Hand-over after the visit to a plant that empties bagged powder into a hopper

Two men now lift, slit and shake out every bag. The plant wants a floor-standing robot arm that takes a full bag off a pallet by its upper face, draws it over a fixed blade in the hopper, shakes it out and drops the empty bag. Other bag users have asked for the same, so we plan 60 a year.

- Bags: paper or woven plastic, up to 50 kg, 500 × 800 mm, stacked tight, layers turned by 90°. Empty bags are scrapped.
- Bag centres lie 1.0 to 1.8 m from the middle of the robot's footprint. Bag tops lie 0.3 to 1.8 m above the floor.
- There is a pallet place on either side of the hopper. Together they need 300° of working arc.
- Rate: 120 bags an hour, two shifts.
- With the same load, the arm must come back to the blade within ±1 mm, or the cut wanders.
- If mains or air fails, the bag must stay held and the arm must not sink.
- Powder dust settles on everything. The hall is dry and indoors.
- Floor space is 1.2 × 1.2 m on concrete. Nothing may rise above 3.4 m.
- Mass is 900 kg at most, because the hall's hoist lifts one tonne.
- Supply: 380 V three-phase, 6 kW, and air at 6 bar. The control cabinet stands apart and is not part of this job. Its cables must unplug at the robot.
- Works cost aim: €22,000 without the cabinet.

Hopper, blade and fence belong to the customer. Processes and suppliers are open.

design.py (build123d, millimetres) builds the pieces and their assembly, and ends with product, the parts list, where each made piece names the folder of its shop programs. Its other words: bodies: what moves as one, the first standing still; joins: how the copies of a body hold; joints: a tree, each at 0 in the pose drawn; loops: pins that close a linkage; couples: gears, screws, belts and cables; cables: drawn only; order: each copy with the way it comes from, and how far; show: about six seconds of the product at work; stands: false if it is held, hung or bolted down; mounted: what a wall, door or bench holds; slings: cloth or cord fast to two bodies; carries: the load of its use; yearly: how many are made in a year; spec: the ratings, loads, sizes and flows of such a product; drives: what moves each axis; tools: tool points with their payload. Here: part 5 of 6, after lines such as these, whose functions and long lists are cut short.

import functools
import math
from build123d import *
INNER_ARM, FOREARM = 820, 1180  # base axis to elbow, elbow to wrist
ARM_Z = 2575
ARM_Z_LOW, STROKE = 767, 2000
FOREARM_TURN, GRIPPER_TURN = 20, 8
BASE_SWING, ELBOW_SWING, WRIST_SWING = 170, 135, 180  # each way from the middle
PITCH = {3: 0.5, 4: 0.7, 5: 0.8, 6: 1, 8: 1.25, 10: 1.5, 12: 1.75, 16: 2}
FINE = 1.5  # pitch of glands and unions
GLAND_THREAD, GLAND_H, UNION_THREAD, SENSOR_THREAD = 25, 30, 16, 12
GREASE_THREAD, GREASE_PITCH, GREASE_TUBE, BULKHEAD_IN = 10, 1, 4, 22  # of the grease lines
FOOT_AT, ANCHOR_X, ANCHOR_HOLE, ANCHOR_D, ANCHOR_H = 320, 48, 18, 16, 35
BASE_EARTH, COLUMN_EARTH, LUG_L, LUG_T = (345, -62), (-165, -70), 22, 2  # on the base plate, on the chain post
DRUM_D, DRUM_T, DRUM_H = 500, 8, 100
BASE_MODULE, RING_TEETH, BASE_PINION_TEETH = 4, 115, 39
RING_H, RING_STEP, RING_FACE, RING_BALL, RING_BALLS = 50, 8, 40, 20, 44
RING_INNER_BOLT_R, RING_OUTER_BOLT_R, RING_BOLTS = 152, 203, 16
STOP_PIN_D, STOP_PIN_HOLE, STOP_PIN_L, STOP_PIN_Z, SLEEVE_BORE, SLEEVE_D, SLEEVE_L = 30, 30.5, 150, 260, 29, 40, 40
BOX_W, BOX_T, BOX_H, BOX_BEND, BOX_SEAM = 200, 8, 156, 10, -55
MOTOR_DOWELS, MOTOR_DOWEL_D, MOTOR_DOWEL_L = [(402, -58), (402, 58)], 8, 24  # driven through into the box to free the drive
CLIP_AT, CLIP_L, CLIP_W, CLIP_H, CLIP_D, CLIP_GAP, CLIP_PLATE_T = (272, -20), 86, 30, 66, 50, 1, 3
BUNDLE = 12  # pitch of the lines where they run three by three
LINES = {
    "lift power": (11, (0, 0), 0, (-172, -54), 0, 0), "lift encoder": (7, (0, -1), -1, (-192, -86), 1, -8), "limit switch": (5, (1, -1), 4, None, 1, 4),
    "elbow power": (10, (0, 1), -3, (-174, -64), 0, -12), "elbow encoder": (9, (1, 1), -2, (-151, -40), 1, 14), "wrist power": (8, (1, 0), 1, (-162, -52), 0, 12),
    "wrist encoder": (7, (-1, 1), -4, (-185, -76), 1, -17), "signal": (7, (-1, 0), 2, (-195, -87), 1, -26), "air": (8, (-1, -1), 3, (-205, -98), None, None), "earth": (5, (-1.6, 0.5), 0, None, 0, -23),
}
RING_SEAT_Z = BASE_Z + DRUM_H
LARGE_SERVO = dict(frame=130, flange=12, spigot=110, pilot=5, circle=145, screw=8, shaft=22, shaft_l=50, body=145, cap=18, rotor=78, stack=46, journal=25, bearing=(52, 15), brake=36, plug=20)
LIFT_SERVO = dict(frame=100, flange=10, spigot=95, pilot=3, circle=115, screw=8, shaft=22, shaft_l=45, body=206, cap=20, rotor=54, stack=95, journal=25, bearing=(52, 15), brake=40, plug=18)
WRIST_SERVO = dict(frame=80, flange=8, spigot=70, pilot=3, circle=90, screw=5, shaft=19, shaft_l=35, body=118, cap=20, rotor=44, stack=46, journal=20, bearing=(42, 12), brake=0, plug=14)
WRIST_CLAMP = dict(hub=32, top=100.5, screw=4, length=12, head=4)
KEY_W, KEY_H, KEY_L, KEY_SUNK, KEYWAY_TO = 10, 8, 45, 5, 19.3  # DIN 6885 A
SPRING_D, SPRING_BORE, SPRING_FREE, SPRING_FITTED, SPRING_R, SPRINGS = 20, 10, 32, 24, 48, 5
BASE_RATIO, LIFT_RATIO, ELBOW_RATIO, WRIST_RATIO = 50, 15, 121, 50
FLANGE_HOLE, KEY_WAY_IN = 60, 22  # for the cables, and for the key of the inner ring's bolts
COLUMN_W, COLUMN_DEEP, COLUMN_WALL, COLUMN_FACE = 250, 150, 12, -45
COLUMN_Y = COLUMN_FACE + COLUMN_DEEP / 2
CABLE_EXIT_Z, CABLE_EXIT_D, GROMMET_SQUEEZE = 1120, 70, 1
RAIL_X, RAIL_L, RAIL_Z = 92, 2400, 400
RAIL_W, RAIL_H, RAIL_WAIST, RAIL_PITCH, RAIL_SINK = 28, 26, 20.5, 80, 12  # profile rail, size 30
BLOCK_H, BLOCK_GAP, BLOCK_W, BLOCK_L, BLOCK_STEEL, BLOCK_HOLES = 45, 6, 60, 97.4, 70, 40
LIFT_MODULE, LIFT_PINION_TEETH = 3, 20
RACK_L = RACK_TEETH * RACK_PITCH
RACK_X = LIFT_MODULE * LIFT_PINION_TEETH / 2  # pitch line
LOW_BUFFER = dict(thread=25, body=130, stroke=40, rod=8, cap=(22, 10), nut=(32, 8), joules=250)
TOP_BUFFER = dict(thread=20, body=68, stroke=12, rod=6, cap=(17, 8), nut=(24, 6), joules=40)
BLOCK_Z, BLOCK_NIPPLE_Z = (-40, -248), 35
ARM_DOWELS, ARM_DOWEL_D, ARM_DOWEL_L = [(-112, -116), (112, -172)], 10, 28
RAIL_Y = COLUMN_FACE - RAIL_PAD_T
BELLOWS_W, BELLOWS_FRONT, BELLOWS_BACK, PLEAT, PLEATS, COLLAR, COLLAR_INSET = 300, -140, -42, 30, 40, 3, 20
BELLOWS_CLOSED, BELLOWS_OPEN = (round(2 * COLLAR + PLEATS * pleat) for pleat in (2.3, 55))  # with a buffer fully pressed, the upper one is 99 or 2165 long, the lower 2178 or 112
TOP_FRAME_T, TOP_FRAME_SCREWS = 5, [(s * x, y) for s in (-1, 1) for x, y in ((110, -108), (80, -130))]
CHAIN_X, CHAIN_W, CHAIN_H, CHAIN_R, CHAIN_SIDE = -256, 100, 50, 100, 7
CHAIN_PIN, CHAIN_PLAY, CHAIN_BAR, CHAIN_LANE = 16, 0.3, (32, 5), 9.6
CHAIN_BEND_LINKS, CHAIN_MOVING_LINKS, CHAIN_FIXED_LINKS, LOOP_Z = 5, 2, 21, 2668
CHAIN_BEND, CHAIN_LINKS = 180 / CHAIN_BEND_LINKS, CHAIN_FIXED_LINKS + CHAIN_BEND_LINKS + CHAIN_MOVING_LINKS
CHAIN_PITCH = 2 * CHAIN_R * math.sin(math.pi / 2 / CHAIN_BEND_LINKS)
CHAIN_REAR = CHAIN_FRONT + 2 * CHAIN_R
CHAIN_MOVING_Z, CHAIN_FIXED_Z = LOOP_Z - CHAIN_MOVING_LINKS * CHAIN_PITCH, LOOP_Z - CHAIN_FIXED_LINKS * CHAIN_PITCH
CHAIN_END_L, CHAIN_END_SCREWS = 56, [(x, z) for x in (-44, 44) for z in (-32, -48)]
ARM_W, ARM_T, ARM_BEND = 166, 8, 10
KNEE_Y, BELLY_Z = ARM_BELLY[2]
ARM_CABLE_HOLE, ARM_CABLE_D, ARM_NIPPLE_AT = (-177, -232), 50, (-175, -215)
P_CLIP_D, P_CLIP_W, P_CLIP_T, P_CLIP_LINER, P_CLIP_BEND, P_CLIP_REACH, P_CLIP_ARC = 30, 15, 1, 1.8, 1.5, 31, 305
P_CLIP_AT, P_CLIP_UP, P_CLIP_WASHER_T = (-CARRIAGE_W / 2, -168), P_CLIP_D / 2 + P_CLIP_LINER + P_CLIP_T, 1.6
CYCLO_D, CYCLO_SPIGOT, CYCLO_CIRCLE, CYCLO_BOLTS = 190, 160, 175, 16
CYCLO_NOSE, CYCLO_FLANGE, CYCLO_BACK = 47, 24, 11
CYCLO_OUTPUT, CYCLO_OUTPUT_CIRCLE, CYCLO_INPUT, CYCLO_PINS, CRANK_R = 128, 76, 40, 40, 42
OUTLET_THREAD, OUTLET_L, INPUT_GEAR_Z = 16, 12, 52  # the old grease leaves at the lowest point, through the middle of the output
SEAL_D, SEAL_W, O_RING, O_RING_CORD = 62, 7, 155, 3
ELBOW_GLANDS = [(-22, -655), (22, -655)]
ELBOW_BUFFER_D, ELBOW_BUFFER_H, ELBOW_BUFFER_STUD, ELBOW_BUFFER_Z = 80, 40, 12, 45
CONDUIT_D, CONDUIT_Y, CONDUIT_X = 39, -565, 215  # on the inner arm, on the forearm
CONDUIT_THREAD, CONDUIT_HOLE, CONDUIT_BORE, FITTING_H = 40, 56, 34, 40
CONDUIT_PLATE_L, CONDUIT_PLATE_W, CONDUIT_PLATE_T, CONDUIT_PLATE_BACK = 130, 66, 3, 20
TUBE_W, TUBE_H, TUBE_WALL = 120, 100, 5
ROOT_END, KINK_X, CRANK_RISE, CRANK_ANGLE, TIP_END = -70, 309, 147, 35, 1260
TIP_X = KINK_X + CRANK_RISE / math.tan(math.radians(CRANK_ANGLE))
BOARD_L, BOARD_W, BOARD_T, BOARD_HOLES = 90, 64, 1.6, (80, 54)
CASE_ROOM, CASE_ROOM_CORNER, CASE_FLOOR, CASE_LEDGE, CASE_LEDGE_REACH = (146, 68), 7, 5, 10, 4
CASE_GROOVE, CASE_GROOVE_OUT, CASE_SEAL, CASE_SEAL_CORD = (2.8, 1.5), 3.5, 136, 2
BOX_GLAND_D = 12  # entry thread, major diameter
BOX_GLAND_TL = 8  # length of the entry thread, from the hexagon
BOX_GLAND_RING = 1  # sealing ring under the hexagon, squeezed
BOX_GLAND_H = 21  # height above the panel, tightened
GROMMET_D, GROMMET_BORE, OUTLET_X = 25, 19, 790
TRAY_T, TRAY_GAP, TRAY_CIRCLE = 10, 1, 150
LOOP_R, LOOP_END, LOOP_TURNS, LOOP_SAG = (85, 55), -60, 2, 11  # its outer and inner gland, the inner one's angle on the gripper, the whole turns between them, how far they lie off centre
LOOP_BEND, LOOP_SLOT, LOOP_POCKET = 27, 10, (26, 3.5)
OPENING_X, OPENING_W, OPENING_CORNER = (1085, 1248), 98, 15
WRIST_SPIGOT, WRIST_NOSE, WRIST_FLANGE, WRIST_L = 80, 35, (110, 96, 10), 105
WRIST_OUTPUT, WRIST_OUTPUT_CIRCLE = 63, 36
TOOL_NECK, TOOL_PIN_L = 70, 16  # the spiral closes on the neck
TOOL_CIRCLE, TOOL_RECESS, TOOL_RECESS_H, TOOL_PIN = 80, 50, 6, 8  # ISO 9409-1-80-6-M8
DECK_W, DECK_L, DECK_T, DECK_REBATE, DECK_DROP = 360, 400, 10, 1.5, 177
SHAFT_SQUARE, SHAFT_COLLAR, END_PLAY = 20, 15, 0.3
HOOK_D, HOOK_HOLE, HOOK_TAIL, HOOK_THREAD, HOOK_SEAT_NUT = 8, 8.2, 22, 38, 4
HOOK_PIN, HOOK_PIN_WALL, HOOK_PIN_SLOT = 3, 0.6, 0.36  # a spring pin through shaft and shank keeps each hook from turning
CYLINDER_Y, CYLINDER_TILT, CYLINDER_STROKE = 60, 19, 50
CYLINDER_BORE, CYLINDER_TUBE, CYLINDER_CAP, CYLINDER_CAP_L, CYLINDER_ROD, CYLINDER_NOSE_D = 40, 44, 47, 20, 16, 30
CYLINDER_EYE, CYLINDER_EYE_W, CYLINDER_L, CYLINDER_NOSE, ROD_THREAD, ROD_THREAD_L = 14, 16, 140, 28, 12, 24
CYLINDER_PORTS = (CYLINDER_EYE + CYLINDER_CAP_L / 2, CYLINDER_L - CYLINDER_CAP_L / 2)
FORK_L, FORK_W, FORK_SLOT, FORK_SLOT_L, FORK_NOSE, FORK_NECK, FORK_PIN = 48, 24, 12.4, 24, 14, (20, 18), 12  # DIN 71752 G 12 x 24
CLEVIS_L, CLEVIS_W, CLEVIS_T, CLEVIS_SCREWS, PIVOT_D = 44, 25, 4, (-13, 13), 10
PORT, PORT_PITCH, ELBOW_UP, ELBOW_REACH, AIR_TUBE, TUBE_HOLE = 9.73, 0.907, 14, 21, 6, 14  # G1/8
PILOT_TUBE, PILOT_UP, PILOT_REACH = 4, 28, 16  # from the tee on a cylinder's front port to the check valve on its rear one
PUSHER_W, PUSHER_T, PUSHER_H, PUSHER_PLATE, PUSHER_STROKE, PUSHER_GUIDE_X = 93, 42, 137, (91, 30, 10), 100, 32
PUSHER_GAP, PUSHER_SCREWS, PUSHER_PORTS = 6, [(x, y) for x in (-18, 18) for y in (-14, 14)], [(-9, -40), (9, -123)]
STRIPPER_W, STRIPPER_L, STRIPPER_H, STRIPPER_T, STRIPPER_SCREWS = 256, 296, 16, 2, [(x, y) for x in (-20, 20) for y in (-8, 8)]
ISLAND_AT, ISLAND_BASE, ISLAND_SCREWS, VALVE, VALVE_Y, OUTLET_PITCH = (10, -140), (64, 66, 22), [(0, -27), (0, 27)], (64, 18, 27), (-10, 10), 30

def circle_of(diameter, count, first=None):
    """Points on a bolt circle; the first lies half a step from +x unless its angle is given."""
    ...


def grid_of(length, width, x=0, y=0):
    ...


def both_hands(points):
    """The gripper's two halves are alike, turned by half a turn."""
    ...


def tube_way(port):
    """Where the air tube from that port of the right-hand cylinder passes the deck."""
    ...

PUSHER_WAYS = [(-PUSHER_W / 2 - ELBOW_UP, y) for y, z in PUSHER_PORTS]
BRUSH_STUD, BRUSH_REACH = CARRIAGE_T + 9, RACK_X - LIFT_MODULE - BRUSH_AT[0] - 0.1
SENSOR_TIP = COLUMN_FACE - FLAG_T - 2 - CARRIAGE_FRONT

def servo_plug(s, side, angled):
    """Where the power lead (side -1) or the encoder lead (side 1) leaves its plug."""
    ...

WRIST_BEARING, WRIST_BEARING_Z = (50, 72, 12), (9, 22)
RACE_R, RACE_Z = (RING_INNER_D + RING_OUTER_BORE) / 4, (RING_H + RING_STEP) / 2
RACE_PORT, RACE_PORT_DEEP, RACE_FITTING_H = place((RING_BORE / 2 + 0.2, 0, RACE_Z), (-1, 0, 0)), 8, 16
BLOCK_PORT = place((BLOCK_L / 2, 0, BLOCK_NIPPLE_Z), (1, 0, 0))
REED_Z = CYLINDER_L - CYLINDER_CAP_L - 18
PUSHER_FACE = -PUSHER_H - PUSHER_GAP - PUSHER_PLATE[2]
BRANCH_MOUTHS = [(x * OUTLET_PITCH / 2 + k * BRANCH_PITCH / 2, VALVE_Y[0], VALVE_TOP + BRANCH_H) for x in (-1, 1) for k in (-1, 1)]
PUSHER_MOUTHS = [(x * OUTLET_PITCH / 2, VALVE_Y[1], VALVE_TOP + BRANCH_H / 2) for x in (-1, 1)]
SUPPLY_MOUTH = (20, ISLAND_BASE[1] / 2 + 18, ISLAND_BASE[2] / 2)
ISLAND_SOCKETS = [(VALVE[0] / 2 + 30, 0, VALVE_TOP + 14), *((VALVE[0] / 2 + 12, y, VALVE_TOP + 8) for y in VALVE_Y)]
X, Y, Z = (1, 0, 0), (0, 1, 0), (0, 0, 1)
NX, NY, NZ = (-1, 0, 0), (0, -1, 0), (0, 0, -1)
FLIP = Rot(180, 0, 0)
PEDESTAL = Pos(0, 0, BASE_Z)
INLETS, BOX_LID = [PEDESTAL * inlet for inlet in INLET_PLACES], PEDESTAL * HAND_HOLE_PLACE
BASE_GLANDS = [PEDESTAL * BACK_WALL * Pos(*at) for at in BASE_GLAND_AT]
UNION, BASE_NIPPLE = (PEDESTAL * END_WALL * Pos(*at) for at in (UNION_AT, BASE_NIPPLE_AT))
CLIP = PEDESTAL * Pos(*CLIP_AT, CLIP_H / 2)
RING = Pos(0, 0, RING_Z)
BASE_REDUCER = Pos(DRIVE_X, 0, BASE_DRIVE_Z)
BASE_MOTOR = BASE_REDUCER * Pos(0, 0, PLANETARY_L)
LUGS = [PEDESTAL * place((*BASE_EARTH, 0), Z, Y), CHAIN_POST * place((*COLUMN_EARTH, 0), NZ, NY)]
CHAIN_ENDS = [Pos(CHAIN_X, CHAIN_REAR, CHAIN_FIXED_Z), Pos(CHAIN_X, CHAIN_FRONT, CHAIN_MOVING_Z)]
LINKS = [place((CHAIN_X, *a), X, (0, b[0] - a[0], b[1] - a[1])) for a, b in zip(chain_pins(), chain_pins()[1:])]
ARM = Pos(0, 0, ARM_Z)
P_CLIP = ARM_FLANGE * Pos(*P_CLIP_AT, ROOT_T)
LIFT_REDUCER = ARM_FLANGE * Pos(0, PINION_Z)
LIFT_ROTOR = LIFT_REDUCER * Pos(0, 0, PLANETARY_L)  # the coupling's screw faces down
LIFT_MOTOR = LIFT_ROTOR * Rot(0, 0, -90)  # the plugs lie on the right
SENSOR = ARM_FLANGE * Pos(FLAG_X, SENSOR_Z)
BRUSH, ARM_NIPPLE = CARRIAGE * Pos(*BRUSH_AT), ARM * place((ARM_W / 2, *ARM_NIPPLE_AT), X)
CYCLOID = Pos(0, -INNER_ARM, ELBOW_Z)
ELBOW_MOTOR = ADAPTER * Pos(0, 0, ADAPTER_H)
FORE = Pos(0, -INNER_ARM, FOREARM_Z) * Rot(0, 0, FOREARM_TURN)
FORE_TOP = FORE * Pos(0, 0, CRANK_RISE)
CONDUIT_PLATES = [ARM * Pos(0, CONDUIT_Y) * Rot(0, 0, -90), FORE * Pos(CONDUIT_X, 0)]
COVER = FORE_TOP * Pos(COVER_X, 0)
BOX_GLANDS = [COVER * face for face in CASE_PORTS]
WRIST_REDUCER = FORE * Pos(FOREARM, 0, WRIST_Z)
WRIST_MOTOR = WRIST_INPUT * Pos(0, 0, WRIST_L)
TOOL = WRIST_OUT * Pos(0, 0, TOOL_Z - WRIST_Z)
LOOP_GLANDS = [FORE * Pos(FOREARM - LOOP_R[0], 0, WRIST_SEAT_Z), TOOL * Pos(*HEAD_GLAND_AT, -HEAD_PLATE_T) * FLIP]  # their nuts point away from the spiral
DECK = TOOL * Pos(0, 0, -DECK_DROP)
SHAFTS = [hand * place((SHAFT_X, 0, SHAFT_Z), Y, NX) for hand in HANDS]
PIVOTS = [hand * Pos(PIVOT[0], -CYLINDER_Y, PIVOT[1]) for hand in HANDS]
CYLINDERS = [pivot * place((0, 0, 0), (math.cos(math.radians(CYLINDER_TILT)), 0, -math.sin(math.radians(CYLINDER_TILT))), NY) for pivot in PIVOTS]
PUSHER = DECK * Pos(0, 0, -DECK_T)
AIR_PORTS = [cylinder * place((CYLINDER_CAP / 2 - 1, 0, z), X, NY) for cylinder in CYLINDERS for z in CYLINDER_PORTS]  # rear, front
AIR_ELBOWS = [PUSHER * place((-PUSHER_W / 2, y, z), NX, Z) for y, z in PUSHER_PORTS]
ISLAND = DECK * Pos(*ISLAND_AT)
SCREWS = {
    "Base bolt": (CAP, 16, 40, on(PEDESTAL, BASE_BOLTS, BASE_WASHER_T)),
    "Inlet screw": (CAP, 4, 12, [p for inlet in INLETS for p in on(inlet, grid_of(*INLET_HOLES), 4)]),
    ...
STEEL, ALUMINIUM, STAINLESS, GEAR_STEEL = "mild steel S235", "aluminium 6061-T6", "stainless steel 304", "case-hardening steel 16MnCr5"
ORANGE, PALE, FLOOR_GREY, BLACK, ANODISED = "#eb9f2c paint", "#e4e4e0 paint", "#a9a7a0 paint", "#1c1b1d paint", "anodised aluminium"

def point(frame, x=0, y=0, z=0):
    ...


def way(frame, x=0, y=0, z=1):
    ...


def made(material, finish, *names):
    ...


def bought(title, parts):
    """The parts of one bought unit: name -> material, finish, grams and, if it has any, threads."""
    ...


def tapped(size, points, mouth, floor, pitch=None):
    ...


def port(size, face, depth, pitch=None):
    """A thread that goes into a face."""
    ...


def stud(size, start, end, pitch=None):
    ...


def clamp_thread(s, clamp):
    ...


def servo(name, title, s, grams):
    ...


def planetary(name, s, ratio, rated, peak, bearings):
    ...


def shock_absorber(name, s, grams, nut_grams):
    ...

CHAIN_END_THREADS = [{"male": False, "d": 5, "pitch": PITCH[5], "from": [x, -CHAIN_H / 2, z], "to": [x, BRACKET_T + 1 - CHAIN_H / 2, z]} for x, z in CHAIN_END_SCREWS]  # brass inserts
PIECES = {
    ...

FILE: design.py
    **made(STEEL, ORANGE, "Carriage plate", "Carriage end plate", "Chain bracket", "Chain guide", "Arm flange", "Arm left side", "Arm right side", "Arm top", "Arm knee", "Arm bottom", "Arm hatch", "Elbow housing", "Elbow seat",
           "Elbow stop", "Zero pointer", "Conduit plate", "Forearm hub", "Forearm root", "Forearm crank", "Forearm tip", "Forearm cap", "Forearm fin", "Datum block", "Access cover", "Cover bar", "Forearm cover", "Wrist seat"),
    **made(GEAR_STEEL, "ground steel", "Base pinion", "Scissor gear", "Lift pinion"),
    **made(STEEL, "blackened steel", "Stop pin"),
    **made("steel C45", "blackened steel", "End washer", "Base stop", "Motor adapter", "Tool flange", "Centring ring", "Hook lever"),
    **made(ALUMINIUM, ANODISED, "Head plate", "Cross bar", "Pillar", "Gripper deck", "Gripper leg", "Terminal box"),
    **made(STAINLESS, "stainless steel", "Hook shaft", "Terminal lid"),
    **made("acetal (POM)", "black plastic", "Wrist drum", "Wrist tray"),
    **made(STEEL, BLACK, "Stripper plate"),
    **made("stainless steel 420", "stainless steel", "Hook"),
    **made("FR4", "green", "Terminal board"),
    **servo("Servo", "AC servo motor 130, 1.5 kW, 2000 rpm, 7.2 N m, 400 V, 23-bit absolute encoder, spring brake 24 V 8 N m", LARGE_SERVO, (2400, 2700, 2100, 130, 1700)),
    **servo("Lift servo", "AC servo motor 100, 2 kW, 3000 rpm, 6.4 N m, 400 V, 23-bit absolute encoder, spring brake 24 V 12 N m", LIFT_SERVO, (1900, 2600, 2100, 130, 1100)),
    **servo("Wrist servo", "AC servo motor 80, 750 W, 3000 rpm, 2.4 N m, 400 V, 23-bit absolute encoder", WRIST_SERVO, (900, 800, 750, 70, 0)),
    **planetary("Base reducer", LARGE_SERVO, BASE_RATIO, 330, 590, "reinforced output bearings for 10000 N"),  # the sprung pinion pushes with 9300 N at the peak torque
    **planetary("Lift reducer", LIFT_SERVO, LIFT_RATIO, 210, 375, "output bearings for 8000 N"),
    **bought(f"two-stage cycloidal reducer {CYCLO_D}, {ELBOW_RATIO} to 1, 412 N m rated, 1029 N m peak, main bearings for a tilting moment of 1666 N m", {
        "Elbow reducer case": ("steel", "blackened steel", 3000), "Elbow reducer output": ("steel", "bright steel", 3500, tapped(12, circle_of(CYCLO_OUTPUT_CIRCLE, 6), 0, 22) + tapped(OUTLET_THREAD, [(0, 0)], 0, 28, FINE)),
        "Elbow reducer disc": ("bearing steel", "ground steel", 800), "Elbow reducer crank": ("steel", "bright steel", 290), "Elbow reducer bearing": ("bearing steel", "ground steel", 480),
        "Elbow reducer seal": ("rubber NBR", "black rubber", 20), "Elbow reducer input gear": ("steel", "bright steel", 380)}),
    **bought(f"flange-output planetary reducer 80, {WRIST_RATIO} to 1, 130 N m rated, 260 N m peak, bearings for a tilting moment of 300 N m", {
        "Wrist reducer case": ("steel and aluminium", "#2a2a2c paint", 1900, tapped(5, circle_of(WRIST_SERVO["circle"], 4), WRIST_L, WRIST_L - 14)),
        "Wrist reducer output": ("steel", "bright steel", 950, tapped(6, circle_of(WRIST_OUTPUT_CIRCLE, 6), 0, 15)),
        "Wrist reducer sun": ("steel", "bright steel", 160, clamp_thread(WRIST_SERVO, WRIST_CLAMP)), "Wrist reducer bearing": ("bearing steel", "ground steel", 140)}),
    **bought(f"four-point ball slewing bearing, ball circle 354, outer gear module {BASE_MODULE} with {RING_TEETH} hardened teeth, sealed, tilting moment 25000 N m", {
        "Slewing bearing inner ring": ("steel", "blackened steel", 13000, port(6, RACE_PORT, RACE_PORT_DEEP)), "Slewing bearing balls": ("bearing steel", "chrome", 1450),
        "Slewing bearing gear ring": ("steel", "blackened steel", 22500, tapped(12, circle_of(2 * RING_OUTER_BOLT_R, RING_BOLTS), RING_H + RING_STEP, RING_H + RING_STEP - 26))}),
    **bought(f"profile rail and carriage 30, standard, {RAIL_L} long, 38.7 kN", {
        "Guide rail": ("bearing steel", "ground steel", 10700), "Guide block": ("bearing steel", "ground steel", 880, tapped(8, grid_of(BLOCK_HOLES, BLOCK_HOLES), BLOCK_H, BLOCK_H - 10) + port(6, BLOCK_PORT, 8))}),
    **bought(f"gear rack module {LIFT_MODULE}, 29 x 29, hardened and ground, cut to {RACK_L:.0f}", {"Rack": ("steel C45", "blackened steel", 12300)}),
    **bought(f"pleated way cover {BELLOWS_W} x {BELLOWS_BACK - BELLOWS_FRONT}, lower, {PLEATS} pleats, {BELLOWS_CLOSED} closed, {BELLOWS_OPEN} open", {"Lower bellows": ("fabric", "#161617 fabric", 1300)}),
    **bought(f"pleated way cover {BELLOWS_W} x {BELLOWS_BACK - BELLOWS_FRONT}, upper, {PLEATS} pleats, {BELLOWS_CLOSED} closed, {BELLOWS_OPEN} open", {"Upper bellows": ("fabric", "#161617 fabric", 700)}),
    **bought("end frame of the way cover", {"Bellows frame": ("steel", BLACK, 190)}),
    **bought("tapped end frame of the way cover", {"Bellows top frame": ("steel", BLACK, 640, tapped(5, TOP_FRAME_SCREWS, TOP_FRAME_T, 0))}),
    **bought(f"cable drag chain 38 x 86, bend radius {CHAIN_R}, {CHAIN_LINKS} links, with its two ends and their strain-relief combs", {
        "Chain link": ("PA6-GF30", "black plastic", 82), "Chain fixed end": ("PA6-GF30", "black plastic", 64, CHAIN_END_THREADS), "Chain moving end": ("PA6-GF30", "black plastic", 60, CHAIN_END_THREADS)}),
    **bought("heavy-duty power connector, size 10B, 18 keyed contacts and earth, 500 V 16 A", {"Power inlet": ("aluminium", "grey paint", 190)}),
    **bought("heavy-duty signal connector, size 10B, 42 keyed contacts, 10 A", {"Signal inlet": ("aluminium", "grey paint", 190)}),
    **bought("wedge anchor M16 for concrete", {"Floor anchor": ("steel", "zinc steel", 55, stud(ANCHOR_D, 0, ANCHOR_H))}),
    **bought("push-in bulkhead union, 8 mm tube, M16 x 1.5, 10 bar", {"Air inlet": ("brass", "nickel", 45, stud(UNION_THREAD, 0, -20, FINE))}),
    **bought("split cable gland M25 x 1.5, for leads with their plugs on, with an insert for one or two of 7 to 10 mm, nylon, IP65", {"Cable gland": ("PA6", "black plastic", 22, stud(GLAND_THREAD, 0, -8, FINE))}),
    **bought("cone grease nipple, thread M6", {"Grease nipple": ("steel", "zinc steel", 3.1, stud(6, 0, -5.5))}),
    **bought("grease nipple M6, DIN 71412 C, 90 degrees", {"Block nipple": ("steel", "zinc steel", 8.3, stud(6, 0, -5.5))}),
    **bought("bulkhead grease nipple M10 x 1, for a 4 mm tube", {"Bulkhead nipple": ("steel", "zinc steel", 18, stud(GREASE_THREAD, 0, -BULKHEAD_IN, GREASE_PITCH))}),
    **bought("straight grease fitting M6, 4 mm tube", {"Raceway fitting": ("brass", "nickel", 8, stud(6, 0, -5))}),
    **bought("lubricating brush, hollow stud M10 x 1, for a 4 mm tube", {"Rack brush": ("brass and nylon", "black plastic", 60, stud(GREASE_THREAD, 0, BRUSH_STUD, GREASE_PITCH))}),
    **bought("screw plug DIN908 M16x1.5, steel, with a seal in its collar", {"Grease outlet plug": ("steel", "zinc steel", 23, stud(OUTLET_THREAD, 0, -OUTLET_L, FINE))}),
    **bought(f"die spring ISO 10243, {SPRING_D} x {SPRING_FREE}, heavy, 168 N/mm, fitted at {SPRING_FITTED}", {"Scissor spring": ("spring steel", "#c0281e paint", 30)}),
    **bought("shaft circlip DIN 471 60 x 2, groove 57 x 2.15", {"Scissor circlip": ("spring steel", "blackened steel", 13.3)}),
    **bought(f"block clamp DIN 3015-1 group 6, bore {CLIP_D}, with cover plate and a slit rubber insert for {len(LINES)} lines", {
        "Bundle clamp half": ("PP", "#2f7a45 plastic", 36), "Bundle clamp plate": ("steel", "zinc steel", 58), "Bundle clamp insert": ("rubber NBR", "black rubber", 55)}),
    **bought(f"P-clip {P_CLIP_D} mm, band {P_CLIP_W} wide, long legs, rubber-lined steel, M6", {"P-clip band": ("steel", "zinc steel", 19), "P-clip liner": ("rubber EPDM", "black rubber", 3)}),
    **bought(f"polyurethane sleeve {SLEEVE_BORE} x {SLEEVE_D} x {SLEEVE_L}, 90 Shore A", {"Stop buffer": ("polyurethane rubber", "black rubber", 26)}),
    **bought(f"cellular polyurethane buffer {ELBOW_BUFFER_D} x {ELBOW_BUFFER_H}, stud M12, 240 J", {"Elbow buffer": ("polyurethane on steel", "black plastic", 290, stud(ELBOW_BUFFER_STUD, 0, -16))}),
    **shock_absorber("Lift buffer", LOW_BUFFER, 400, 24),
    **shock_absorber("Lift top buffer", TOP_BUFFER, 140, 8),
    **bought(f"ribbed rubber blanking plug for a hole of {KEY_WAY_IN}", {"Flange plug": ("rubber", "#d9d9d5 rubber", 3)}),
    **bought("crimp ring terminal M6, 6 mm2, with a toothed washer", {"Earth lug": ("tinned copper", "tin", 3)}),
    **bought("inductive proximity switch M12 x 1, 4 mm, 24 V, normally closed", {"Limit sensor": ("brass", "nickel", 40, stud(SENSOR_THREAD, 0, -SENSOR_TIP, 1))}),
    **bought(f"parallel key DIN6885 A {KEY_W} x {KEY_H} x {KEY_L}, steel C45", {"Pinion key": ("steel C45", "bright steel", 27)}),
    **bought(f"slit strain-relief grommet 70 x 12 for {len(LINES)} lines", {"Column grommet": ("rubber", "black rubber", 65)}),
    **bought("rubber grommet 50 x 45 x 8", {"Arm grommet": ("rubber", "black rubber", 8)}),
    **bought("rubber grommet 25 x 19 x 5", {"Forearm grommet": ("rubber", "black rubber", 3)}),
    **bought("rubber grommet 60 x 55 x 25", {"Flange grommet": ("rubber", "black rubber", 17)}),
    **bought("fitting M40 x 1.5 for corrugated conduit NW34", {"Conduit fitting": ("PA6", "black plastic", 36, stud(CONDUIT_THREAD, 0, -12, FINE))}),
    **bought("gland locknut M40 x 1.5", {"Conduit locknut": ("PA6", "black plastic", 5, tapped(CONDUIT_THREAD, [(0, 0)], 0, 8, FINE))}),
    **bought("shaft seal 40 x 62 x 7, form A, NBR", {"Input seal": ("rubber NBR", "black rubber", 12)}),
    **bought("cable gland M12 x 1.5, cable 3.5 to 7 mm, nylon, IP68", {
        "Box gland": ("PA6", "black plastic", 2, stud(BOX_GLAND_D, BOX_GLAND_RING, BOX_GLAND_RING - BOX_GLAND_TL, FINE)), "Box gland seal": ("rubber", "black rubber", 0.6), "Box gland nut": ("PA6", "black plastic", 1.3)}),
    **bought(f"O-ring {CASE_SEAL} x {CASE_SEAL_CORD}, NBR 70, laid in an oblong groove", {"Lid seal": ("rubber NBR", "black rubber", 1.7)}),
    **bought(f"round air cylinder {CYLINDER_BORE} x {CYLINDER_STROKE}, 754 N at 6 bar, with a reed switch 24 V on a band", {
        "Reed switch": ("PBT and stainless steel", "black plastic", 5),
        "Hook cylinder barrel": ("aluminium", "aluminium", 350, [{"male": False, "d": PORT, "pitch": PORT_PITCH, "from": [CYLINDER_CAP / 2 - 1, 0, z], "to": [CYLINDER_CAP / 2 - 8, 0, z]} for z in CYLINDER_PORTS]),
        "Hook cylinder rod": ("steel", "#4a4644 steel", 300, stud(ROD_THREAD, CYLINDER_L + CYLINDER_NOSE + CYLINDER_STROKE, CYLINDER_L + CYLINDER_NOSE + CYLINDER_STROKE + ROD_THREAD_L, 1.25))}),
    **bought(f"pivot bracket for round cylinder {CYLINDER_BORE}", {"Cylinder bracket": ("steel", "#c9bb8a zinc steel", 105)}),
    **bought("shoulder screw ISO 7379 10 x 25, M8", {"Pivot screw": ("steel", "blackened steel", 30, stud(8, -CLEVIS_W, -CLEVIS_W - 13))}),
    **bought("rod fork DIN 71752 G 12 x 24, M12 x 1.25", {"Rod fork": ("steel", "#5a5652 steel", 120, tapped(ROD_THREAD, [(0, 0)], -FORK_L, -FORK_SLOT_L, 1.25))}),
    **bought("folding spring bolt ES 12 x 24, with its spring clip", {"Fork pin": ("steel", "#5a5652 steel", 23), "Fork clip": ("spring steel", "#5a5652 steel", 6)}),
    **bought("push-in elbow G1/8, 6 mm tube, swivelling, 10 bar", {"Air elbow": ("brass and PBT", "#2f62c4 plastic", 13, stud(PORT, 0, -6, PORT_PITCH))}),
    **bought("pilot-operated check valve G1/8, 6 mm tube, 4 mm pilot, swivelling, with a hand release, 10 bar", {"Hook check valve": ("brass and PBT", "#2f62c4 plastic", 32, stud(PORT, 0, -6, PORT_PITCH))}),
    **bought("push-in banjo tee G1/8, 6 and 4 mm tubes, swivelling, 10 bar", {"Air tee": ("brass and PBT", "#2f62c4 plastic", 20, stud(PORT, 0, -6, PORT_PITCH))}),
    **bought(f"guided air cylinder 25 x {PUSHER_STROKE}, two guide rods, 295 N at 6 bar", {
        "Stripper cylinder body": ("aluminium", "aluminium", 1000, tapped(6, PUSHER_SCREWS, 0, -12) + [{"male": False, "d": PORT, "pitch": PORT_PITCH, "from": [-PUSHER_W / 2, y, z], "to": [6.2 - PUSHER_W / 2, y, z]} for y, z in PUSHER_PORTS]),
        "Stripper cylinder slide": ("steel", "#38383a steel", 720, tapped(5, STRIPPER_SCREWS, PUSHER_FACE, PUSHER_FACE + PUSHER_PLATE[2]))}),
    **bought("valve island, G1/8, 24 V DC 3 W coils: one 5/2 solenoid valve with two coils, one with a spring; two sensor inputs, fittings, and throttle silencers that set the speeds", {
        "Valve island valves": ("aluminium", "aluminium", 330), "Valve island coils": ("PA6 over copper", "black plastic", 160), "Valve island branch": ("PBT", "#4f9be0 plastic", 9),
        "Valve island outlet": ("brass", "nickel", 11), "Valve island inlet": ("brass", "nickel", 14)}),
    "Adapter O-ring": {"bought": f"ORING {O_RING}x{O_RING_CORD}"},
    "Arm dowel": {"bought": f"ISO2338 {ARM_DOWEL_D}x{ARM_DOWEL_L}"},
    "Motor dowel": {"bought": f"ISO2338 {MOTOR_DOWEL_D}x{MOTOR_DOWEL_L}"},
    "Tool dowel": {"bought": f"ISO2338 {TOOL_PIN}x{TOOL_PIN_L}"},
    "Hook pin": {"bought": f"slotted spring pin ISO 8752 {HOOK_PIN} x {SHAFT_SQUARE}, heavy duty, 6.32 kN", "material": "spring steel", "finish": "oiled spring steel", "grams": 0.66, "flexible": True},
    "Hook bearing outer ring": {"bought": "BEARING 6901"},
    "Hook bearing inner ring": {"bought": "BEARING 6901"},
    "Hook nut": {"bought": "ISO7040 M8", "finish": "blackened steel"},
    "Pivot nut": {"bought": "ISO7040 M8"},
    "Hook seat nut": {"bought": "ISO4035 M8", "finish": "blackened steel"},
    "Jam nut": {"bought": "ISO4035 M12x1.25"},
    "Brush nut": {"bought": "ISO4035 M10x1"},
    "P-clip washer": {"bought": "ISO7089 M6"},
    "Base washer": {"bought": "ISO7089 M16"},
    "Anchor washer": {"bought": "ISO7089 M16"},
    "Anchor nut": {"bought": "ISO4032 M16"},
    **{name: {"bought": f"{standard} M{size}x{length}", "finish": "zinc steel" if name in ("Base bolt", "Foot bolt", "Motor plate screw") else "blackened steel"} for name, (standard, size, length, places) in SCREWS.items()},
}
PIECES["Fork clip"]["flexible"] = PIECES["Scissor circlip"]["flexible"] = True
PIECES["Hook"]["threads"] = [{"male": True, "d": HOOK_D, "pitch": PITCH[HOOK_D], "from": [-HOOK_TAIL, 0, 0], "to": [HOOK_THREAD - HOOK_TAIL, 0, 0]}]


def copies(name, first, last=None):
    """Copies first to last of a piece; with one number, that many from the first."""
    return [f"{name}-{k}" for k in (range(first, last + 1) if last else range(1, first + 1))]


def one(*names, number=1):
    return [f"{name}-{number}" for name in names]


def screwed(*names):
    return [copy for name in names for copy in copies(name, len(SCREWS[name][3]))]


def servo_fixed(name, number=1):
    return one(f"{name} housing", f"{name} stator", f"{name} encoder", f"{name} plugs", *[f"{name} brake"] * (f"{name} brake" in PIECES), number=number) + copies(f"{name} bearing", 2 * number - 1, 2 * number)


def gripper_hand(n):
    return {"hooks": one("Hook shaft", "Hook lever", "Lever screw, thread lock", number=n) + copies("Hook bearing inner ring", 2 * n - 1, 2 * n)
            + [copy for name in ("Hook", "Hook pin", "Hook nut", "Hook seat nut") for copy in copies(name, 5 * n - 4, 5 * n)],
            "barrel": one("Hook cylinder barrel", "Reed switch", "Hook check valve", "Air tee", number=n),
            "rod": one("Hook cylinder rod", "Jam nut", "Rod fork", "Fork pin", "Fork clip", number=n)}


SIDES = ("right", "left")
BODIES = {
    "base": [],
    "base pinion": one("Base pinion", "Scissor gear", "Scissor circlip", "Base reducer output", "Pinion key", "End washer", "Base pinion screw, thread lock") + copies("Scissor spring", SPRINGS),
    "base rotor": one("Servo rotor", "Base reducer sun", "Coupling screw"),
    "column": one("Slewing bearing gear ring", "Foot flange", "Flange plug", "Flange grommet", "Base stop", "Column tube", "Column grommet", "Rack pad", "Chain post", "Top plate", "Rack", "Bellows frame", "Bellows top frame", "Lower bellows", "Chain fixed end")
    + one("Stop block", "Lift buffer", "Lift buffer nut", "Lift top buffer", "Lift top buffer nut") + copies("Column rib", 4) + [copy for name in ("Rail pad", "Limit flag", "Guide rail") for copy in copies(name, 2)]
    + one("Earth lug", "Earth screw", number=2) + screwed("Base stop bolt", "Foot bolt", "Rail screw", "Rack screw", "Top plate screw", "Top frame screw", "Foot frame screw, thread lock", "Fixed end screw"),
    "inner arm": one("Carriage plate", "Limit sensor", "Rack brush", "Brush nut", "Lift reducer case", "Arm flange", "Arm left side", "Arm right side", "Arm top", "Arm knee", "Arm bottom", "Elbow housing", "Elbow seat", "Elbow stop", "Zero pointer", "Arm grommet", "P-clip band", "P-clip liner", "P-clip washer",
                     "Chain bracket", "Chain guide", "Conduit plate", "Conduit fitting", "Conduit locknut", "Elbow reducer case", "Elbow reducer seal", "Adapter O-ring", "Motor adapter", "Input seal", "Upper bellows", "Chain moving end")
    + one("Grease nipple", "Bulkhead nipple", number=2) + copies("Guide block", 4) + copies("Block nipple", 4) + copies("Bellows frame", 2, 3) + copies("Cable gland", 3, 4) + servo_fixed("Lift servo") + servo_fixed("Servo", 2)
    + [copy for name in ("Carriage end plate", "Arm dowel", "Arm hatch", "Lift reducer bearing", "Elbow reducer bearing", "Elbow buffer") for copy in copies(name, 2)]
    + screwed("Carriage frame screw, thread lock", "Moving end screw", "Bracket screw", "P-clip screw, thread lock", "Block screw", "Lift reducer screw", "Lift motor screw", "End plate screw", "Arm bolt",
              "Hatch screw, thread lock", "Elbow reducer bolt", "Elbow motor screw", "Arm conduit screw"),
    "lift pinion": one("Lift pinion", "Lift reducer output", "Lift pinion screw, thread lock") + one("Pinion key", "End washer", number=2),
    "lift rotor": one("Lift servo rotor", "Lift reducer sun") + ["Coupling screw-2"],
    "elbow rotor": ["Servo rotor-2", "Elbow reducer input gear-1", "Input gear screw, thread lock-1"],

    "forearm": one("Elbow reducer output", "Forearm hub", "Forearm root", "Forearm crank", "Forearm tip", "Grease outlet plug", "Datum block", "Access cover", "Forearm cover", "Wrist seat", "Wrist reducer case")
    + one("Terminal box", "Terminal board", "Lid seal", "Terminal lid", "Forearm grommet", "Wrist drum")
    + one("Conduit plate", "Conduit fitting", "Conduit locknut", number=2) + ["Cable gland-5"] + copies("Elbow reducer crank", 3) + copies("Cover bar", 4) + servo_fixed("Wrist servo")
    + [copy for name in ("Elbow reducer disc", "Forearm cap", "Forearm fin", "Box gland", "Box gland seal", "Box gland nut", "Wrist reducer bearing") for copy in copies(name, 2)]
    + screwed("Forearm conduit screw", "Forearm bolt", "Access screw, thread lock", "Board screw", "Lid screw, thread lock", "Cover screw", "Drum screw, thread lock", "Wrist reducer screw", "Wrist motor screw"),
    "wrist rotor": one("Wrist servo rotor", "Wrist reducer sun", "Wrist coupling screw"),
    "gripper": one("Wrist reducer output", "Tool flange", "Tool dowel", "Centring ring", "Wrist tray", "Head plate", "Gripper deck", "Stripper cylinder body", "Valve island valves", "Valve island coils", "Valve island inlet") + ["Cable gland-6"]
    + [copy for name in ("Valve island branch", "Valve island outlet", "Cross bar", "Cylinder bracket", "Pivot screw", "Pivot nut") for copy in copies(name, 2)] + [copy for name in ("Pillar", "Gripper leg", "Hook bearing outer ring") for copy in copies(name, 4)] + copies("Air elbow", 2)
    + screwed("Tool flange screw", "Tool bolt", "Tray screw, thread lock", "Head plate screw", "Cross bar screw", "Pillar screw", "Leg screw", "Cylinder bracket screw, thread lock", "Pusher screw", "Island screw"),
    **{f"{side} {part}": members for n, side in enumerate(SIDES, 1) for part, members in gripper_hand(n).items()},
    "stripper": one("Stripper cylinder slide", "Stripper plate") + screwed("Stripper screw, thread lock"),
    **{f"chain link {k}": one("Chain link", number=k) for k in range(1, CHAIN_LINKS + 1)},
}


def joined(kind, base, others):
    return [[other, base, kind] for other in others]


# All welds are MAG fillet or butt welds; the forearm's mitres and caps are ground flush.
JOINS = [
    *([f"Floor beam-{k}", f"Floor beam-{k % 4 + 1}", "weld"] for k in range(1, 5)),
    *joined("weld", "Floor beam-1", copies("Cross beam", 2)), *joined("weld", "Floor beam-3", copies("Cross beam", 2)), *joined("weld", "Floor deck-1", copies("Floor beam", 4)),
    *([f"Anchor foot-{k + 1}", f"Floor beam-{(k // 2 + 3) % 4 + 1}", "weld"] for k in range(8)),
    ["Pedestal drum-1", "Base plate-1", "weld"], *joined("weld", "Ring seat-1", one("Pedestal drum", "Gear guard", "Post tie")), ["Pinion box front-1", "Pinion box back-1", "weld"],
    *joined("weld", "Stop post-1", one("Base plate", "Post tie")),
    *(seam for half in one("Pinion box front", "Pinion box back") for seam in joined("weld", half, one("Base plate", "Ring seat", "Motor rim"))),
    *joined("weld", "Foot flange-1", one("Column tube") + copies("Column rib", 4)),
    *joined("weld", "Column tube-1", copies("Column rib", 4) + copies("Rail pad", 2) + copies("Limit flag", 2) + one("Rack pad", "Stop block", "Chain post")),
    *joined("weld", "Arm flange-1", one("Arm left side", "Arm right side", "Arm top", "Arm knee")),
    *joined("weld", "Elbow housing-1", one("Arm left side", "Arm right side", "Arm top", "Arm bottom", "Elbow seat", "Zero pointer")), ["Elbow stop-1", "Arm bottom-1", "weld"],
    *(seam for plate in one("Arm top", "Arm knee", "Arm bottom") for seam in joined("weld", plate, one("Arm left side", "Arm right side"))), ["Arm knee-1", "Arm bottom-1", "weld"], ["Chain guide-1", "Chain bracket-1", "weld"],
    *joined("weld", "Forearm root-1", one("Forearm hub", "Forearm crank", "Forearm cap", "Datum block") + copies("Forearm fin", 2)), *joined("weld", "Forearm crank-1", one("Forearm tip") + copies("Forearm fin", 2)),
    *joined("weld", "Forearm tip-1", ["Forearm cap-2", "Wrist seat-1", *copies("Cover bar", 4)]),
    ["Flange plug-1", "Foot flange-1", "press"], ["Stop buffer-1", "Stop pin-1", "press"], *joined("press", "Carriage plate-1", copies("Arm dowel", 2)), ["Tool dowel-1", "Tool flange-1", "press"], ["Input seal-1", "Motor adapter-1", "press"],
    *joined("press", "Motor rim-1", copies("Motor dowel", 2)), *(pin for n in (1, 2) for pin in joined("press", f"Hook shaft-{n}", copies("Hook pin", 5 * n - 4, 5 * n))),
    *([f"Hook bearing outer ring-{k}", f"Gripper leg-{k}", "press"] for k in range(1, 5)), *([f"Hook bearing inner ring-{k}", f"Hook shaft-{(k + 1) // 2}", "press"] for k in range(1, 5)),
    *([f"Fork clip-{n}", f"Rod fork-{n}", "snap"] for n in (1, 2)), ["Scissor circlip-1", "Base pinion-1", "snap"],
    ["Base reducer sun-1", "Servo rotor-1", "clamp"], ["Lift reducer sun-1", "Lift servo rotor-1", "clamp"], ["Wrist reducer sun-1", "Wrist servo rotor-1", "clamp"],
    *joined("clamp", "Bundle clamp insert-1", copies("Bundle clamp half", 2)), ["Column grommet-1", "Column tube-1", "press"],
    # The bellows come with their frames bonded on
    *joined("glue", "Lower bellows-1", ["Bellows frame-1", "Bellows frame-3"]), *joined("glue", "Upper bellows-1", ["Bellows frame-2", "Bellows top frame-1"]),
]


def hinge(name, on_body, moves, frame, limits=None, axis=(0, 0, 1)):
    return {"name": name, "type": "hinge", "on": on_body, "moves": moves, "at": point(frame), "axis": way(frame, *axis), **({"range": limits} if limits else {})}


def slide(name, on_body, moves, frame, limits):
    return {**hinge(name, on_body, moves, frame, limits), "type": "slide"}


def chain_bend(pin, rolled=0):
    """The angle at a pin of the cable chain, counted from 0 at its fixed end, when the loop has rolled down by so many links."""
    into_loop = pin - CHAIN_FIXED_LINKS + rolled
    return CHAIN_BEND * max(0, min(1, into_loop + 0.5, CHAIN_BEND_LINKS - into_loop + 0.5))


ELBOW_FOLD = FOREARM_TURN + 90  # from straight
JOINTS = [
    hinge("base", "base", "column", RING * Pos(0, 0, RACE_Z), [-BASE_SWING, BASE_SWING]),
    hinge("base pinion", "base", "base pinion", BASE_REDUCER), hinge("base rotor", "base", "base rotor", BASE_MOTOR),
    slide("lift", "column", "inner arm", Pos(0, RAIL_Y - RAIL_H, ARM_Z + sum(BLOCK_Z) / 2), [ARM_Z_LOW - ARM_Z, ARM_Z_LOW + STROKE - ARM_Z]),
    hinge("lift pinion", "inner arm", "lift pinion", LIFT_REDUCER), hinge("lift rotor", "inner arm", "lift rotor", LIFT_ROTOR),
    hinge("elbow", "inner arm", "forearm", CYCLOID * Pos(0, 0, CYCLO_NOSE), [-ELBOW_SWING - ELBOW_FOLD, ELBOW_SWING - ELBOW_FOLD]), hinge("elbow rotor", "inner arm", "elbow rotor", ELBOW_MOTOR),
    hinge("wrist", "forearm", "gripper", WRIST_REDUCER * Pos(0, 0, WRIST_BEARING_Z[1]), [-WRIST_SWING, WRIST_SWING]), hinge("wrist rotor", "forearm", "wrist rotor", WRIST_MOTOR),
    *(joint for k, side in enumerate(SIDES) for joint in (
        hinge(f"{side} hooks", "gripper", f"{side} hooks", SHAFTS[k]), hinge(f"{side} barrel", "gripper", f"{side} barrel", PIVOTS[k], axis=Y),
        slide(f"{side} cylinder", f"{side} barrel", f"{side} rod", CYLINDERS[k] * Pos(0, 0, CYLINDER_L), [-CYLINDER_STROKE, 0]))),
    slide("stripper", "gripper", "stripper", PUSHER * Pos(0, 0, -PUSHER_H) * FLIP, [0, PUSHER_STROKE]),
    *({**hinge(f"chain pin {k}", f"chain link {k}" if k else "column", f"chain link {k + 1}", link, [-1 - chain_bend(k), CHAIN_BEND + 1 - chain_bend(k)]), "limp": True} for k, link in enumerate(LINKS)),
]
COUPLES = [
    {"follows": "base pinion", "drive": "base", "ratio": -RING_TEETH / BASE_PINION_TEETH, "between": one("Base pinion", "Slewing bearing gear ring")},
    {"follows": "base rotor", "drive": "base pinion", "ratio": BASE_RATIO, "between": one("Base reducer sun", "Base reducer output"), "unit": True},
    {"follows": "lift pinion", "drive": "lift", "ratio": -math.degrees(1 / RACK_X), "between": one("Lift pinion", "Rack")},
    {"follows": "lift rotor", "drive": "lift pinion", "ratio": LIFT_RATIO, "between": one("Lift reducer sun", "Lift reducer output"), "unit": True},
    {"follows": "elbow rotor", "drive": "elbow", "ratio": ELBOW_RATIO, "between": one("Elbow reducer input gear", "Elbow reducer output"), "unit": True},
    {"follows": "wrist rotor", "drive": "wrist", "ratio": WRIST_RATIO, "between": one("Wrist reducer sun", "Wrist reducer output"), "unit": True},
]
# Each rating is the lesser of the motor's through its gearing and the reducer's own; the lift's drive is limited to twice its rated current.
# The cylinders give their rated force pulling and their peak pushing, at 6 bar.
DRIVES = [
    {"joint": "base", "by": one("Servo stator", "Servo rotor"), "rated": 940, "peak": 1690, "speed": 75, "brake": True},
    {"joint": "lift", "by": one("Lift servo stator", "Lift servo rotor"), "rated": 2950, "peak": 6000, "speed": 500, "brake": True},
    {"joint": "elbow", "by": one("Servo stator", "Servo rotor", number=2), "rated": 412, "peak": 1029, "speed": 95, "brake": True},
    {"joint": "wrist", "by": one("Wrist servo stator", "Wrist servo rotor"), "rated": 110, "peak": 260, "speed": 180},
    *({"joint": f"{side} cylinder", "by": one("Hook cylinder barrel", "Hook cylinder rod", number=n), "rated": 630, "peak": 754, "speed": 200} for n, side in enumerate(SIDES, 1)),
    {"joint": "stripper", "by": one("Stripper cylinder body", "Stripper cylinder slide"), "rated": 225, "peak": 295, "speed": 300},
]


# ---------------------------------------------------------------- cables and air
def via(body, frame, at, heading):
    return [body, point(frame, *at), way(frame, *heading)]


WORLD = Pos()
LANE_X = 66  # of the lanes beside the lift drive: its own two leads lie on the right, the lines that go on to the elbow on the left
CONDUIT = [("inner arm", (0, CONDUIT_Y, CONDUIT_PLATE_T + FITTING_H), Z), ("inner arm", (-30, -585, 150), (-0.35, -0.35, 0.87)), ("inner arm", (-82, -710, 215), NY), ("inner arm", (-45, -845, 197), (0.6, -0.75, -0.2)),
           ("forearm", (90, -872, 130), (0.75, 0.35, -0.55)), ("forearm", (196, -768, -15), (0.2, 0.3, -0.93)), ("forearm", point(ARM.inverse() * CONDUIT_PLATES[1], z=CONDUIT_PLATE_T + FITTING_H), NZ)]


def from_inlet(inlet, contact):
    return via("base", INLETS[inlet], (contact, 0, -3 * BOX_T), NZ)


def up_the_column(name):
    """From the base's inlet through the clamp, and up along the base's axis, where the lines twist, to the grommet that they hang from."""
    d, (i, j), slot, lane, inlet, contact = LINES[name]
    across, up = BUNDLE * i, BUNDLE * j
    return [via("base", UNION, (0, 0, -20), NZ) if inlet is None else from_inlet(inlet, contact), *(via("base", CLIP, (x, across, up), NX) for x in (CLIP_W / 2, -CLIP_W / 2)),
            via("base", PEDESTAL, (70, across, CLIP_H / 2 + up), NX), via("base", WORLD, (up, across, RING_SEAT_Z), Z), via("column", WORLD, (up, across, CABLE_EXIT_Z - 400), Z),
            via("column", WORLD, (up, COLUMN_Y + across, CABLE_EXIT_Z - 110), Z), *(via("column", WORLD, (x - COLUMN_W / 2, COLUMN_Y + across, CABLE_EXIT_Z + up), NX) for x in (COLUMN_WALL + 2, -2))]


def under_chain_bracket(name):
    """From the comb of the chain's moving end, close under the bracket, and down into the P-clip."""
    d, (i, j), slot = LINES[name][:3]
    comb = Vector(point(CHAIN_ENDS[1], CHAIN_LANE * slot, 2, -CHAIN_END_L))
    out = (P_CLIP_D - d) / 2 / (math.hypot(i, j) or 1)
    clip = Vector(point(P_CLIP, j * out, 0, P_CLIP_UP - i * out))
    level, half_drop = Vector(clip.X - comb.X, clip.Y - comb.Y), (comb.Z - clip.Z) / 2
    bend = level.normalized() * min(half_drop, level.length / 3) - Vector(0, 0, half_drop)
    return [via("inner arm", WORLD, at, heading) for at, heading in ((comb, NZ), (comb + bend, level), (clip - bend, level), (clip, NZ))]


def trunk(name):
    """On over the chain into the inner arm."""
    d, (i, j), slot = LINES[name][:3]
    across, up, x = BUNDLE * i, BUNDLE * j, CHAIN_X + CHAIN_LANE * slot
    hole_y, hole_z = ARM_CABLE_HOLE
    return [*up_the_column(name), via("column", WORLD, (x, CHAIN_REAR, CHAIN_FIXED_Z - CHAIN_END_L - 30), Z),
            *(via(f"chain link {k + 1}", LINKS[k], (CHAIN_PITCH / 2, 0, x - CHAIN_X), X) for k in range(1, CHAIN_LINKS, 2)),
            *under_chain_bracket(name), via("inner arm", ARM, ((ARM_T - ARM_W) / 2, hole_y + across, hole_z + up), X)]


def past_lift_drive(name, side):
    """Up from the arm's root beside the reducer, on its left (-1) or right, to the start of its lane."""
    (i, j), (y, z) = LINES[name][1], LINES[name][3]
    hole_y, hole_z = ARM_CABLE_HOLE
    turn = via("inner arm", ARM, (-30 - BUNDLE * j, hole_y + BUNDLE * i, hole_z + 50), Z) if side < 0 else via("inner arm", ARM, (5, hole_y + BUNDLE * i, hole_z + 15 + BUNDLE * j), (1, 0, 0.6))
    return trunk(name) + [turn, via("inner arm", ARM, (side * LANE_X, y, BELLY_Z + ARM_T + 4), (0.1 * side, -0.2, 1)), via("inner arm", ARM, (side * LANE_X, y + BELLY_Z - z, z), NY)]


def along_lift_motor(name, to_y):
    return past_lift_drive(name, -1) + [via("inner arm", ARM, (-LANE_X, to_y, LINES[name][3][1]), NY)]


def into_plug(body, motor, s, side, angled):
    return via(body, motor * servo_plug(s, side, angled), (0, 0, 0), NZ)


def into_lug(body, lug):
    return via(body, lug, (LUG_L, 0, 3.2), NX)


def to_elbow_motor(name, side):
    x, y = ELBOW_GLANDS[side > 0]
    return along_lift_motor(name, -530) + [via("inner arm", ARM, (x / 2 - 35, -605, 6 * side - 60), (0.6 + 0.3 * side, -1, 0)), via("inner arm", ARM, (x, y, -ARM_T), Z), via("inner arm", ARM, (x, y, GLAND_H), Z),
                                          into_plug("inner arm", ELBOW_MOTOR, LARGE_SERVO, side, False)]


def to_forearm(name, dx, dy, lane):
    """Through the conduit, where it lies dx, dy off the middle, and up the crank."""
    slope, z = (math.cos(math.radians(CRANK_ANGLE)), 0, math.sin(math.radians(CRANK_ANGLE))), LINES[name][3][1]
    return along_lift_motor(name, -462) + [via("inner arm", ARM, (dx - 36, CONDUIT_Y + 36 + dy, 0.8 * z - 10), (1, -1, -0.3 - z / 150)), via("inner arm", ARM, (dx, CONDUIT_Y + dy, -ARM_T), Z),
                                          *(via(body, ARM, (x + dx, y + dy, z), heading) for body, (x, y, z), heading in CONDUIT),
                                          via("forearm", Pos(dx, dy) * FORE, (CONDUIT_X, 0, -10), NZ), via("forearm", FORE, (KINK_X - 30, lane, -62), X), via("forearm", FORE, (KINK_X + 60, lane, -12), slope),
                                          via("forearm", FORE_TOP, (TIP_X + 60, lane, -TUBE_H / 2), X)]


def to_wrist_motor(name, side):
    lane = side * 25
    return to_forearm(name, -side * 6, -6 * side, lane) + [via("forearm", FORE_TOP, (OPENING_X[0] - 15, lane, -TUBE_H / 2), X), into_plug("forearm", WRIST_MOTOR, WRIST_SERVO, side, True)]


def wrist_spiral(up):
    """It opens to 2.0 turns on the drum's wall and closes to 3.15 on the tool flange's neck; the wrist asks half a turn each way."""
    outer, inner = LOOP_R
    first, last = math.radians(180 + FOREARM_TURN - GRIPPER_TURN) - LOOP_BEND / outer, math.radians(LOOP_END - 360 * LOOP_TURNS) + LOOP_BEND / inner

    def spot(share):
        angle = first + (last - first) * share
        r = outer + (inner - outer) * share - LOOP_SAG * min(1, 5 * share) * math.sin((angle - last) / 2) ** 2
        return Vector(r * math.cos(angle), r * math.sin(angle), TRAY_T + 8 + up)

    return [via("forearm" if k < 10 else "gripper", TOOL, spot(k / 20), spot(k / 20 + 0.001) - spot(k / 20)) for k in range(21) if k != 10]


def round_wrist(up):
    """From the gland in the forearm's floor to the one under the head plate."""
    upper, lower, half = LOOP_GLANDS[0], LOOP_GLANDS[1] * Rot(0, 0, -LOOP_END), math.sqrt(0.5)
    into, out_of = LOOP_BEND - up - 2, LOOP_BEND + up
    return [via("forearm", upper, (0, up - 1, GLAND_H), NZ), via("forearm", upper, (0, up - 1, 2), NZ), via("forearm", upper, (0.5, up - 1 + (1 - half) * into, 2 - half * into), (0.1, 1, -1)), *wrist_spiral(up),
            via("gripper", lower, (-0.5, half * out_of - LOOP_BEND, -1 - half * out_of), (0.15, 1, 1)), via("gripper", lower, (0, up, -1), Z), via("gripper", lower, (0, up, GLAND_H), Z)]


def to_base_motor(side):
    gland = BASE_GLANDS[side > 0]
    bight = [via("base", gland, (-28, 17.5, -57), (1, -0.6, 0)), via("base", gland, (0, 0, -3 * BOX_T), Z)] if side < 0 else []
    return [from_inlet(side > 0, 24), *bight, via("base", gland, (0, 0, -BOX_T), Z), via("base", gland, (0, 0, GLAND_H), Z),
            via("base", gland, (0, 80, 120 - 18 * side), Y), via("base", BASE_MOTOR, (side * 18 - 20, 215 - 18 * side, 10), Z), into_plug("base", BASE_MOTOR, LARGE_SERVO, side, False)]


def air_tube(mouth, hole, body, elbow, rise):
    """From the valve island, over the deck and down through it."""
    x, y, z = ISLAND_AT[0] + mouth[0], ISLAND_AT[1] + mouth[1], mouth[2]
    return [via("gripper", DECK, (x, y, z), Z), via("gripper", DECK, ((x + hole[0]) / 2, (y + hole[1]) / 2, z + rise), (hole[0] - x, hole[1] - y, 0)), via("gripper", DECK, (*hole, 30), NZ),
            via("gripper", DECK, (*hole, -DECK_T / 2), NZ), via(body, elbow, (ELBOW_REACH, 0, ELBOW_UP), NX)]


def pilot_tube(k):
    return [via(f"{SIDES[k]} barrel", AIR_PORTS[2 * k + (hand > 0)], (0, hand * PILOT_REACH, PILOT_UP), Y) for hand in (1, -1)]


def reed_lead(k):
    x, y = CYLINDER_WAYS[2 * k + 1]
    socket = ISLAND_SOCKETS[2 - k]
    side = math.copysign(4.8, y)
    return [via(f"{SIDES[k]} barrel", CYLINDERS[k], (0, -CYLINDER_TUBE / 2 - 3.5, REED_Z + 11), Z), via("gripper", DECK, (x, y - side, -DECK_T - 8), Z), via("gripper", DECK, (x, y - side, 20), Z),
            via("gripper", ISLAND, (socket[0] - 10 * k, socket[1] + 25, socket[2] + 28), NY), via("gripper", ISLAND, socket, NZ)]


def cable(diameter, through, finish="black rubber"):
    return {"d": diameter, "finish": finish, "through": through}


EARTH_GREEN, LINE_GREY, AIR_BLUE, GREASE_CLEAR = "#7aa82a rubber", "#d8d2c4 rubber", "#2f62c4 plastic", "#d9c9a0 plastic"
CYLINDER_WAYS = both_hands([tube_way(port) for port in CYLINDER_PORTS])
BOARD_PLUG = (BOARD_L / 2, 0, CASE_LEDGE + BOARD_T + 4)
# Supply rails, all from the cabinet (380 V three-phase, 6 kW):
#   motor power 400 V and earth, power inlet, 16 A contacts: base 4.5 A (limited to 8 A), lift 6 A (12 A), elbow 4.5 A (7 A), wrist 2.6 A (6 A), each from its own breaker and servo drive by its own power cable
#   earth: from the power inlet to a screw on the base plate and one on the column; inner arm and forearm by the earth cores of their motors, which sit on bare machined faces
#   brakes of base, lift and elbow 24 V 1 A each, power inlet: from the safety relay through each drive's brake output, on a pair in that motor's power cable
#   encoders 5 V 0.2 A each, with their backup cells in the cabinet, signal inlet: one screened cable from each drive
#   control 24 V 1 A, signal inlet: the limit switch's cable to the lift drive's overtravel input; the signal cable from three PLC outputs and two inputs to the terminal board, and on to the valve island's coils and the reed switches
#   air 6 bar, through the cabinet's filter regulator, safety dump and soft-start valve and pressure switch: air inlet, valve island, two hook cylinders and the stripper
# A stop button, the gate or the light curtain opens the safety relay, and so does the pressure switch below 4 bar:
#   the four drives brake on a ramp (stop category 1: the loaded base in 0.35 s and 13 degrees); after 0.5 s they lose their torque, the three brakes close and the wrist's windings are shorted
#   if the mains fails, the brakes alone stop the base in 0.5 s and 19 degrees, the elbow in 0.25 s and 12 degrees
#   the 24 V of the valve coils' outputs is cut at once and the air is dumped, so hooks and stripper cannot be fired; a check valve on each hook cylinder keeps the bag on the hooks
CABLES = [
    cable(10, to_base_motor(-1)), cable(9, to_base_motor(1)),
    cable(5, [up_the_column("earth")[0], via("base", PEDESTAL, (355, 10, 12), (-0.2, -1, -0.6)), into_lug("base", LUGS[0])], EARTH_GREEN),
    cable(5, up_the_column("earth") + [via("column", LUGS[1], (LUG_L + 35, 0, 6), NX), into_lug("column", LUGS[1])], EARTH_GREEN),
    cable(11, past_lift_drive("lift power", 1) + [into_plug("inner arm", LIFT_MOTOR, LIFT_SERVO, -1, True)]), cable(7, past_lift_drive("lift encoder", 1) + [into_plug("inner arm", LIFT_MOTOR, LIFT_SERVO, 1, True)]),
    cable(5, trunk("limit switch") + [via("inner arm", SENSOR, (0, 0, 12), NZ)]),
    cable(10, to_elbow_motor("elbow power", -1)), cable(9, to_elbow_motor("elbow encoder", 1)),
    cable(8, to_wrist_motor("wrist power", -1)), cable(7, to_wrist_motor("wrist encoder", 1)),
    cable(7, to_forearm("signal", 6, -6, -8) + [via("forearm", FORE_TOP, (OUTLET_X - 70, 0, -TUBE_H / 2), X), via("forearm", FORE_TOP, (OUTLET_X, 0, -2), (0.7, 0, 1)), via("forearm", FORE_TOP, (OUTLET_X + 34, 0, 17), X),
                                                *(via("forearm", BOX_GLANDS[0], (0, 0, z), NZ) for z in (BOX_GLAND_H, -8)), via("forearm", COVER, (-BOARD_PLUG[0], *BOARD_PLUG[1:]), X)], LINE_GREY),
    cable(7, [via("forearm", COVER, BOARD_PLUG, X), *(via("forearm", BOX_GLANDS[1], (0, 0, z), Z) for z in (-8, BOX_GLAND_H + 6)), via("forearm", FORE_TOP, (FOREARM - LOOP_R[0], 2, -14), NZ), *round_wrist(4),
              via("gripper", ISLAND, (ISLAND_SOCKETS[0][0] - 20, 42, 96), (0.5, -1, 0)), via("gripper", ISLAND, ISLAND_SOCKETS[0], NZ)]),
    cable(8, to_forearm("air", -6, 6, 8) + [via("forearm", FORE_TOP, (OUTLET_X, 12, -TUBE_H / 2), X), via("forearm", FORE_TOP, (FOREARM - LOOP_R[0] - 36, -4, -30), X), *round_wrist(-4), via("gripper", ISLAND, SUPPLY_MOUTH, NY)], LINE_GREY),
    cable(CONDUIT_D, [via(body, ARM, at, heading) for body, at, heading in CONDUIT], "#232323 plastic"),
    *(cable(AIR_TUBE, air_tube(BRANCH_MOUTHS[mouth], CYLINDER_WAYS[k], f"{SIDES[k // 2]} barrel", AIR_PORTS[k], rise), AIR_BLUE) for k, (mouth, rise) in enumerate(((0, 36), (3, 36), (1, 46), (2, 35)))),
    *(cable(AIR_TUBE, air_tube(PUSHER_MOUTHS[k], PUSHER_WAYS[k], "gripper", AIR_ELBOWS[k], 34), AIR_BLUE) for k in (0, 1)),
    cable(PILOT_TUBE, pilot_tube(0), AIR_BLUE), cable(PILOT_TUBE, pilot_tube(1), AIR_BLUE), cable(3, reed_lead(0)), cable(3, reed_lead(1)),
    cable(GREASE_TUBE, [via("base", BASE_NIPPLE, (0, 0, -BULKHEAD_IN), NZ), via("base", PEDESTAL, (DRUM_D / 2 - 5, 32, 15), NX), via("base", PEDESTAL, (80, 30, DRUM_H + 5), Z),
                        via("base", RING * RACE_PORT, (0, 0, RACE_FITTING_H), NZ)], GREASE_CLEAR),
    cable(GREASE_TUBE, [via("inner arm", ARM_NIPPLE, (0, 0, -BULKHEAD_IN), NZ), via("inner arm", BRUSH, (0, 0, BRUSH_STUD), NZ)], GREASE_CLEAR),
]


# ---------------------------------------------------------------- order of assembly
def put(members, heading=None, travel=0, frame=WORLD):
    members = [members] if isinstance(members, str) else members
    return {"put": members, **({"from": way(frame, *heading), "travel": travel} if heading else {})}


def drive(name, *numbers, travel=None):
    """Steps that drive the screws of that name, those that point one way together."""
    length, places = SCREWS[name][2:]
    steps = {}
    for k, at in enumerate(places, 1):
        if not numbers or k in numbers:
            steps.setdefault(tuple(round(v, 3) + 0.0 for v in way(at)), put([], Z, travel or length + 5, at))["put"].append(f"{name}-{k}")
    return list(steps.values())


def group(name, heading, travel, steps, frame=WORLD):
    return [{"group": name, "steps": steps}, put(f"@{name}", heading, travel, frame)]


def reducer_and_pinion(name, number, frame, pinion):
    return [put(one(f"{name} reducer case", f"{name} reducer output", f"{name} reducer sun") + copies(f"{name} reducer bearing", 2), Z, 70, frame), *drive(f"{name} reducer screw"),
            put(f"Pinion key-{number}", X, 8, frame), put(pinion, NZ, 60, frame), put(f"End washer-{number}", NZ, 10, frame), *drive(f"{name} pinion screw, thread lock")]


def servo_on_reducer(name, number, frame, motor):
    return [put(servo_fixed(motor) + one(f"{motor} rotor"), Z, 60, frame), *drive(f"{name} motor screw"), *drive("Coupling screw", number, travel=80)]


def conduit_outlet(n):
    frame = CONDUIT_PLATES[n - 1]
    return group(f"conduit outlet {n}", Z, 20, [put(f"Conduit plate-{n}"), put(f"Conduit fitting-{n}", Z, 20, frame), put(f"Conduit locknut-{n}", NZ, 15, frame)], frame)
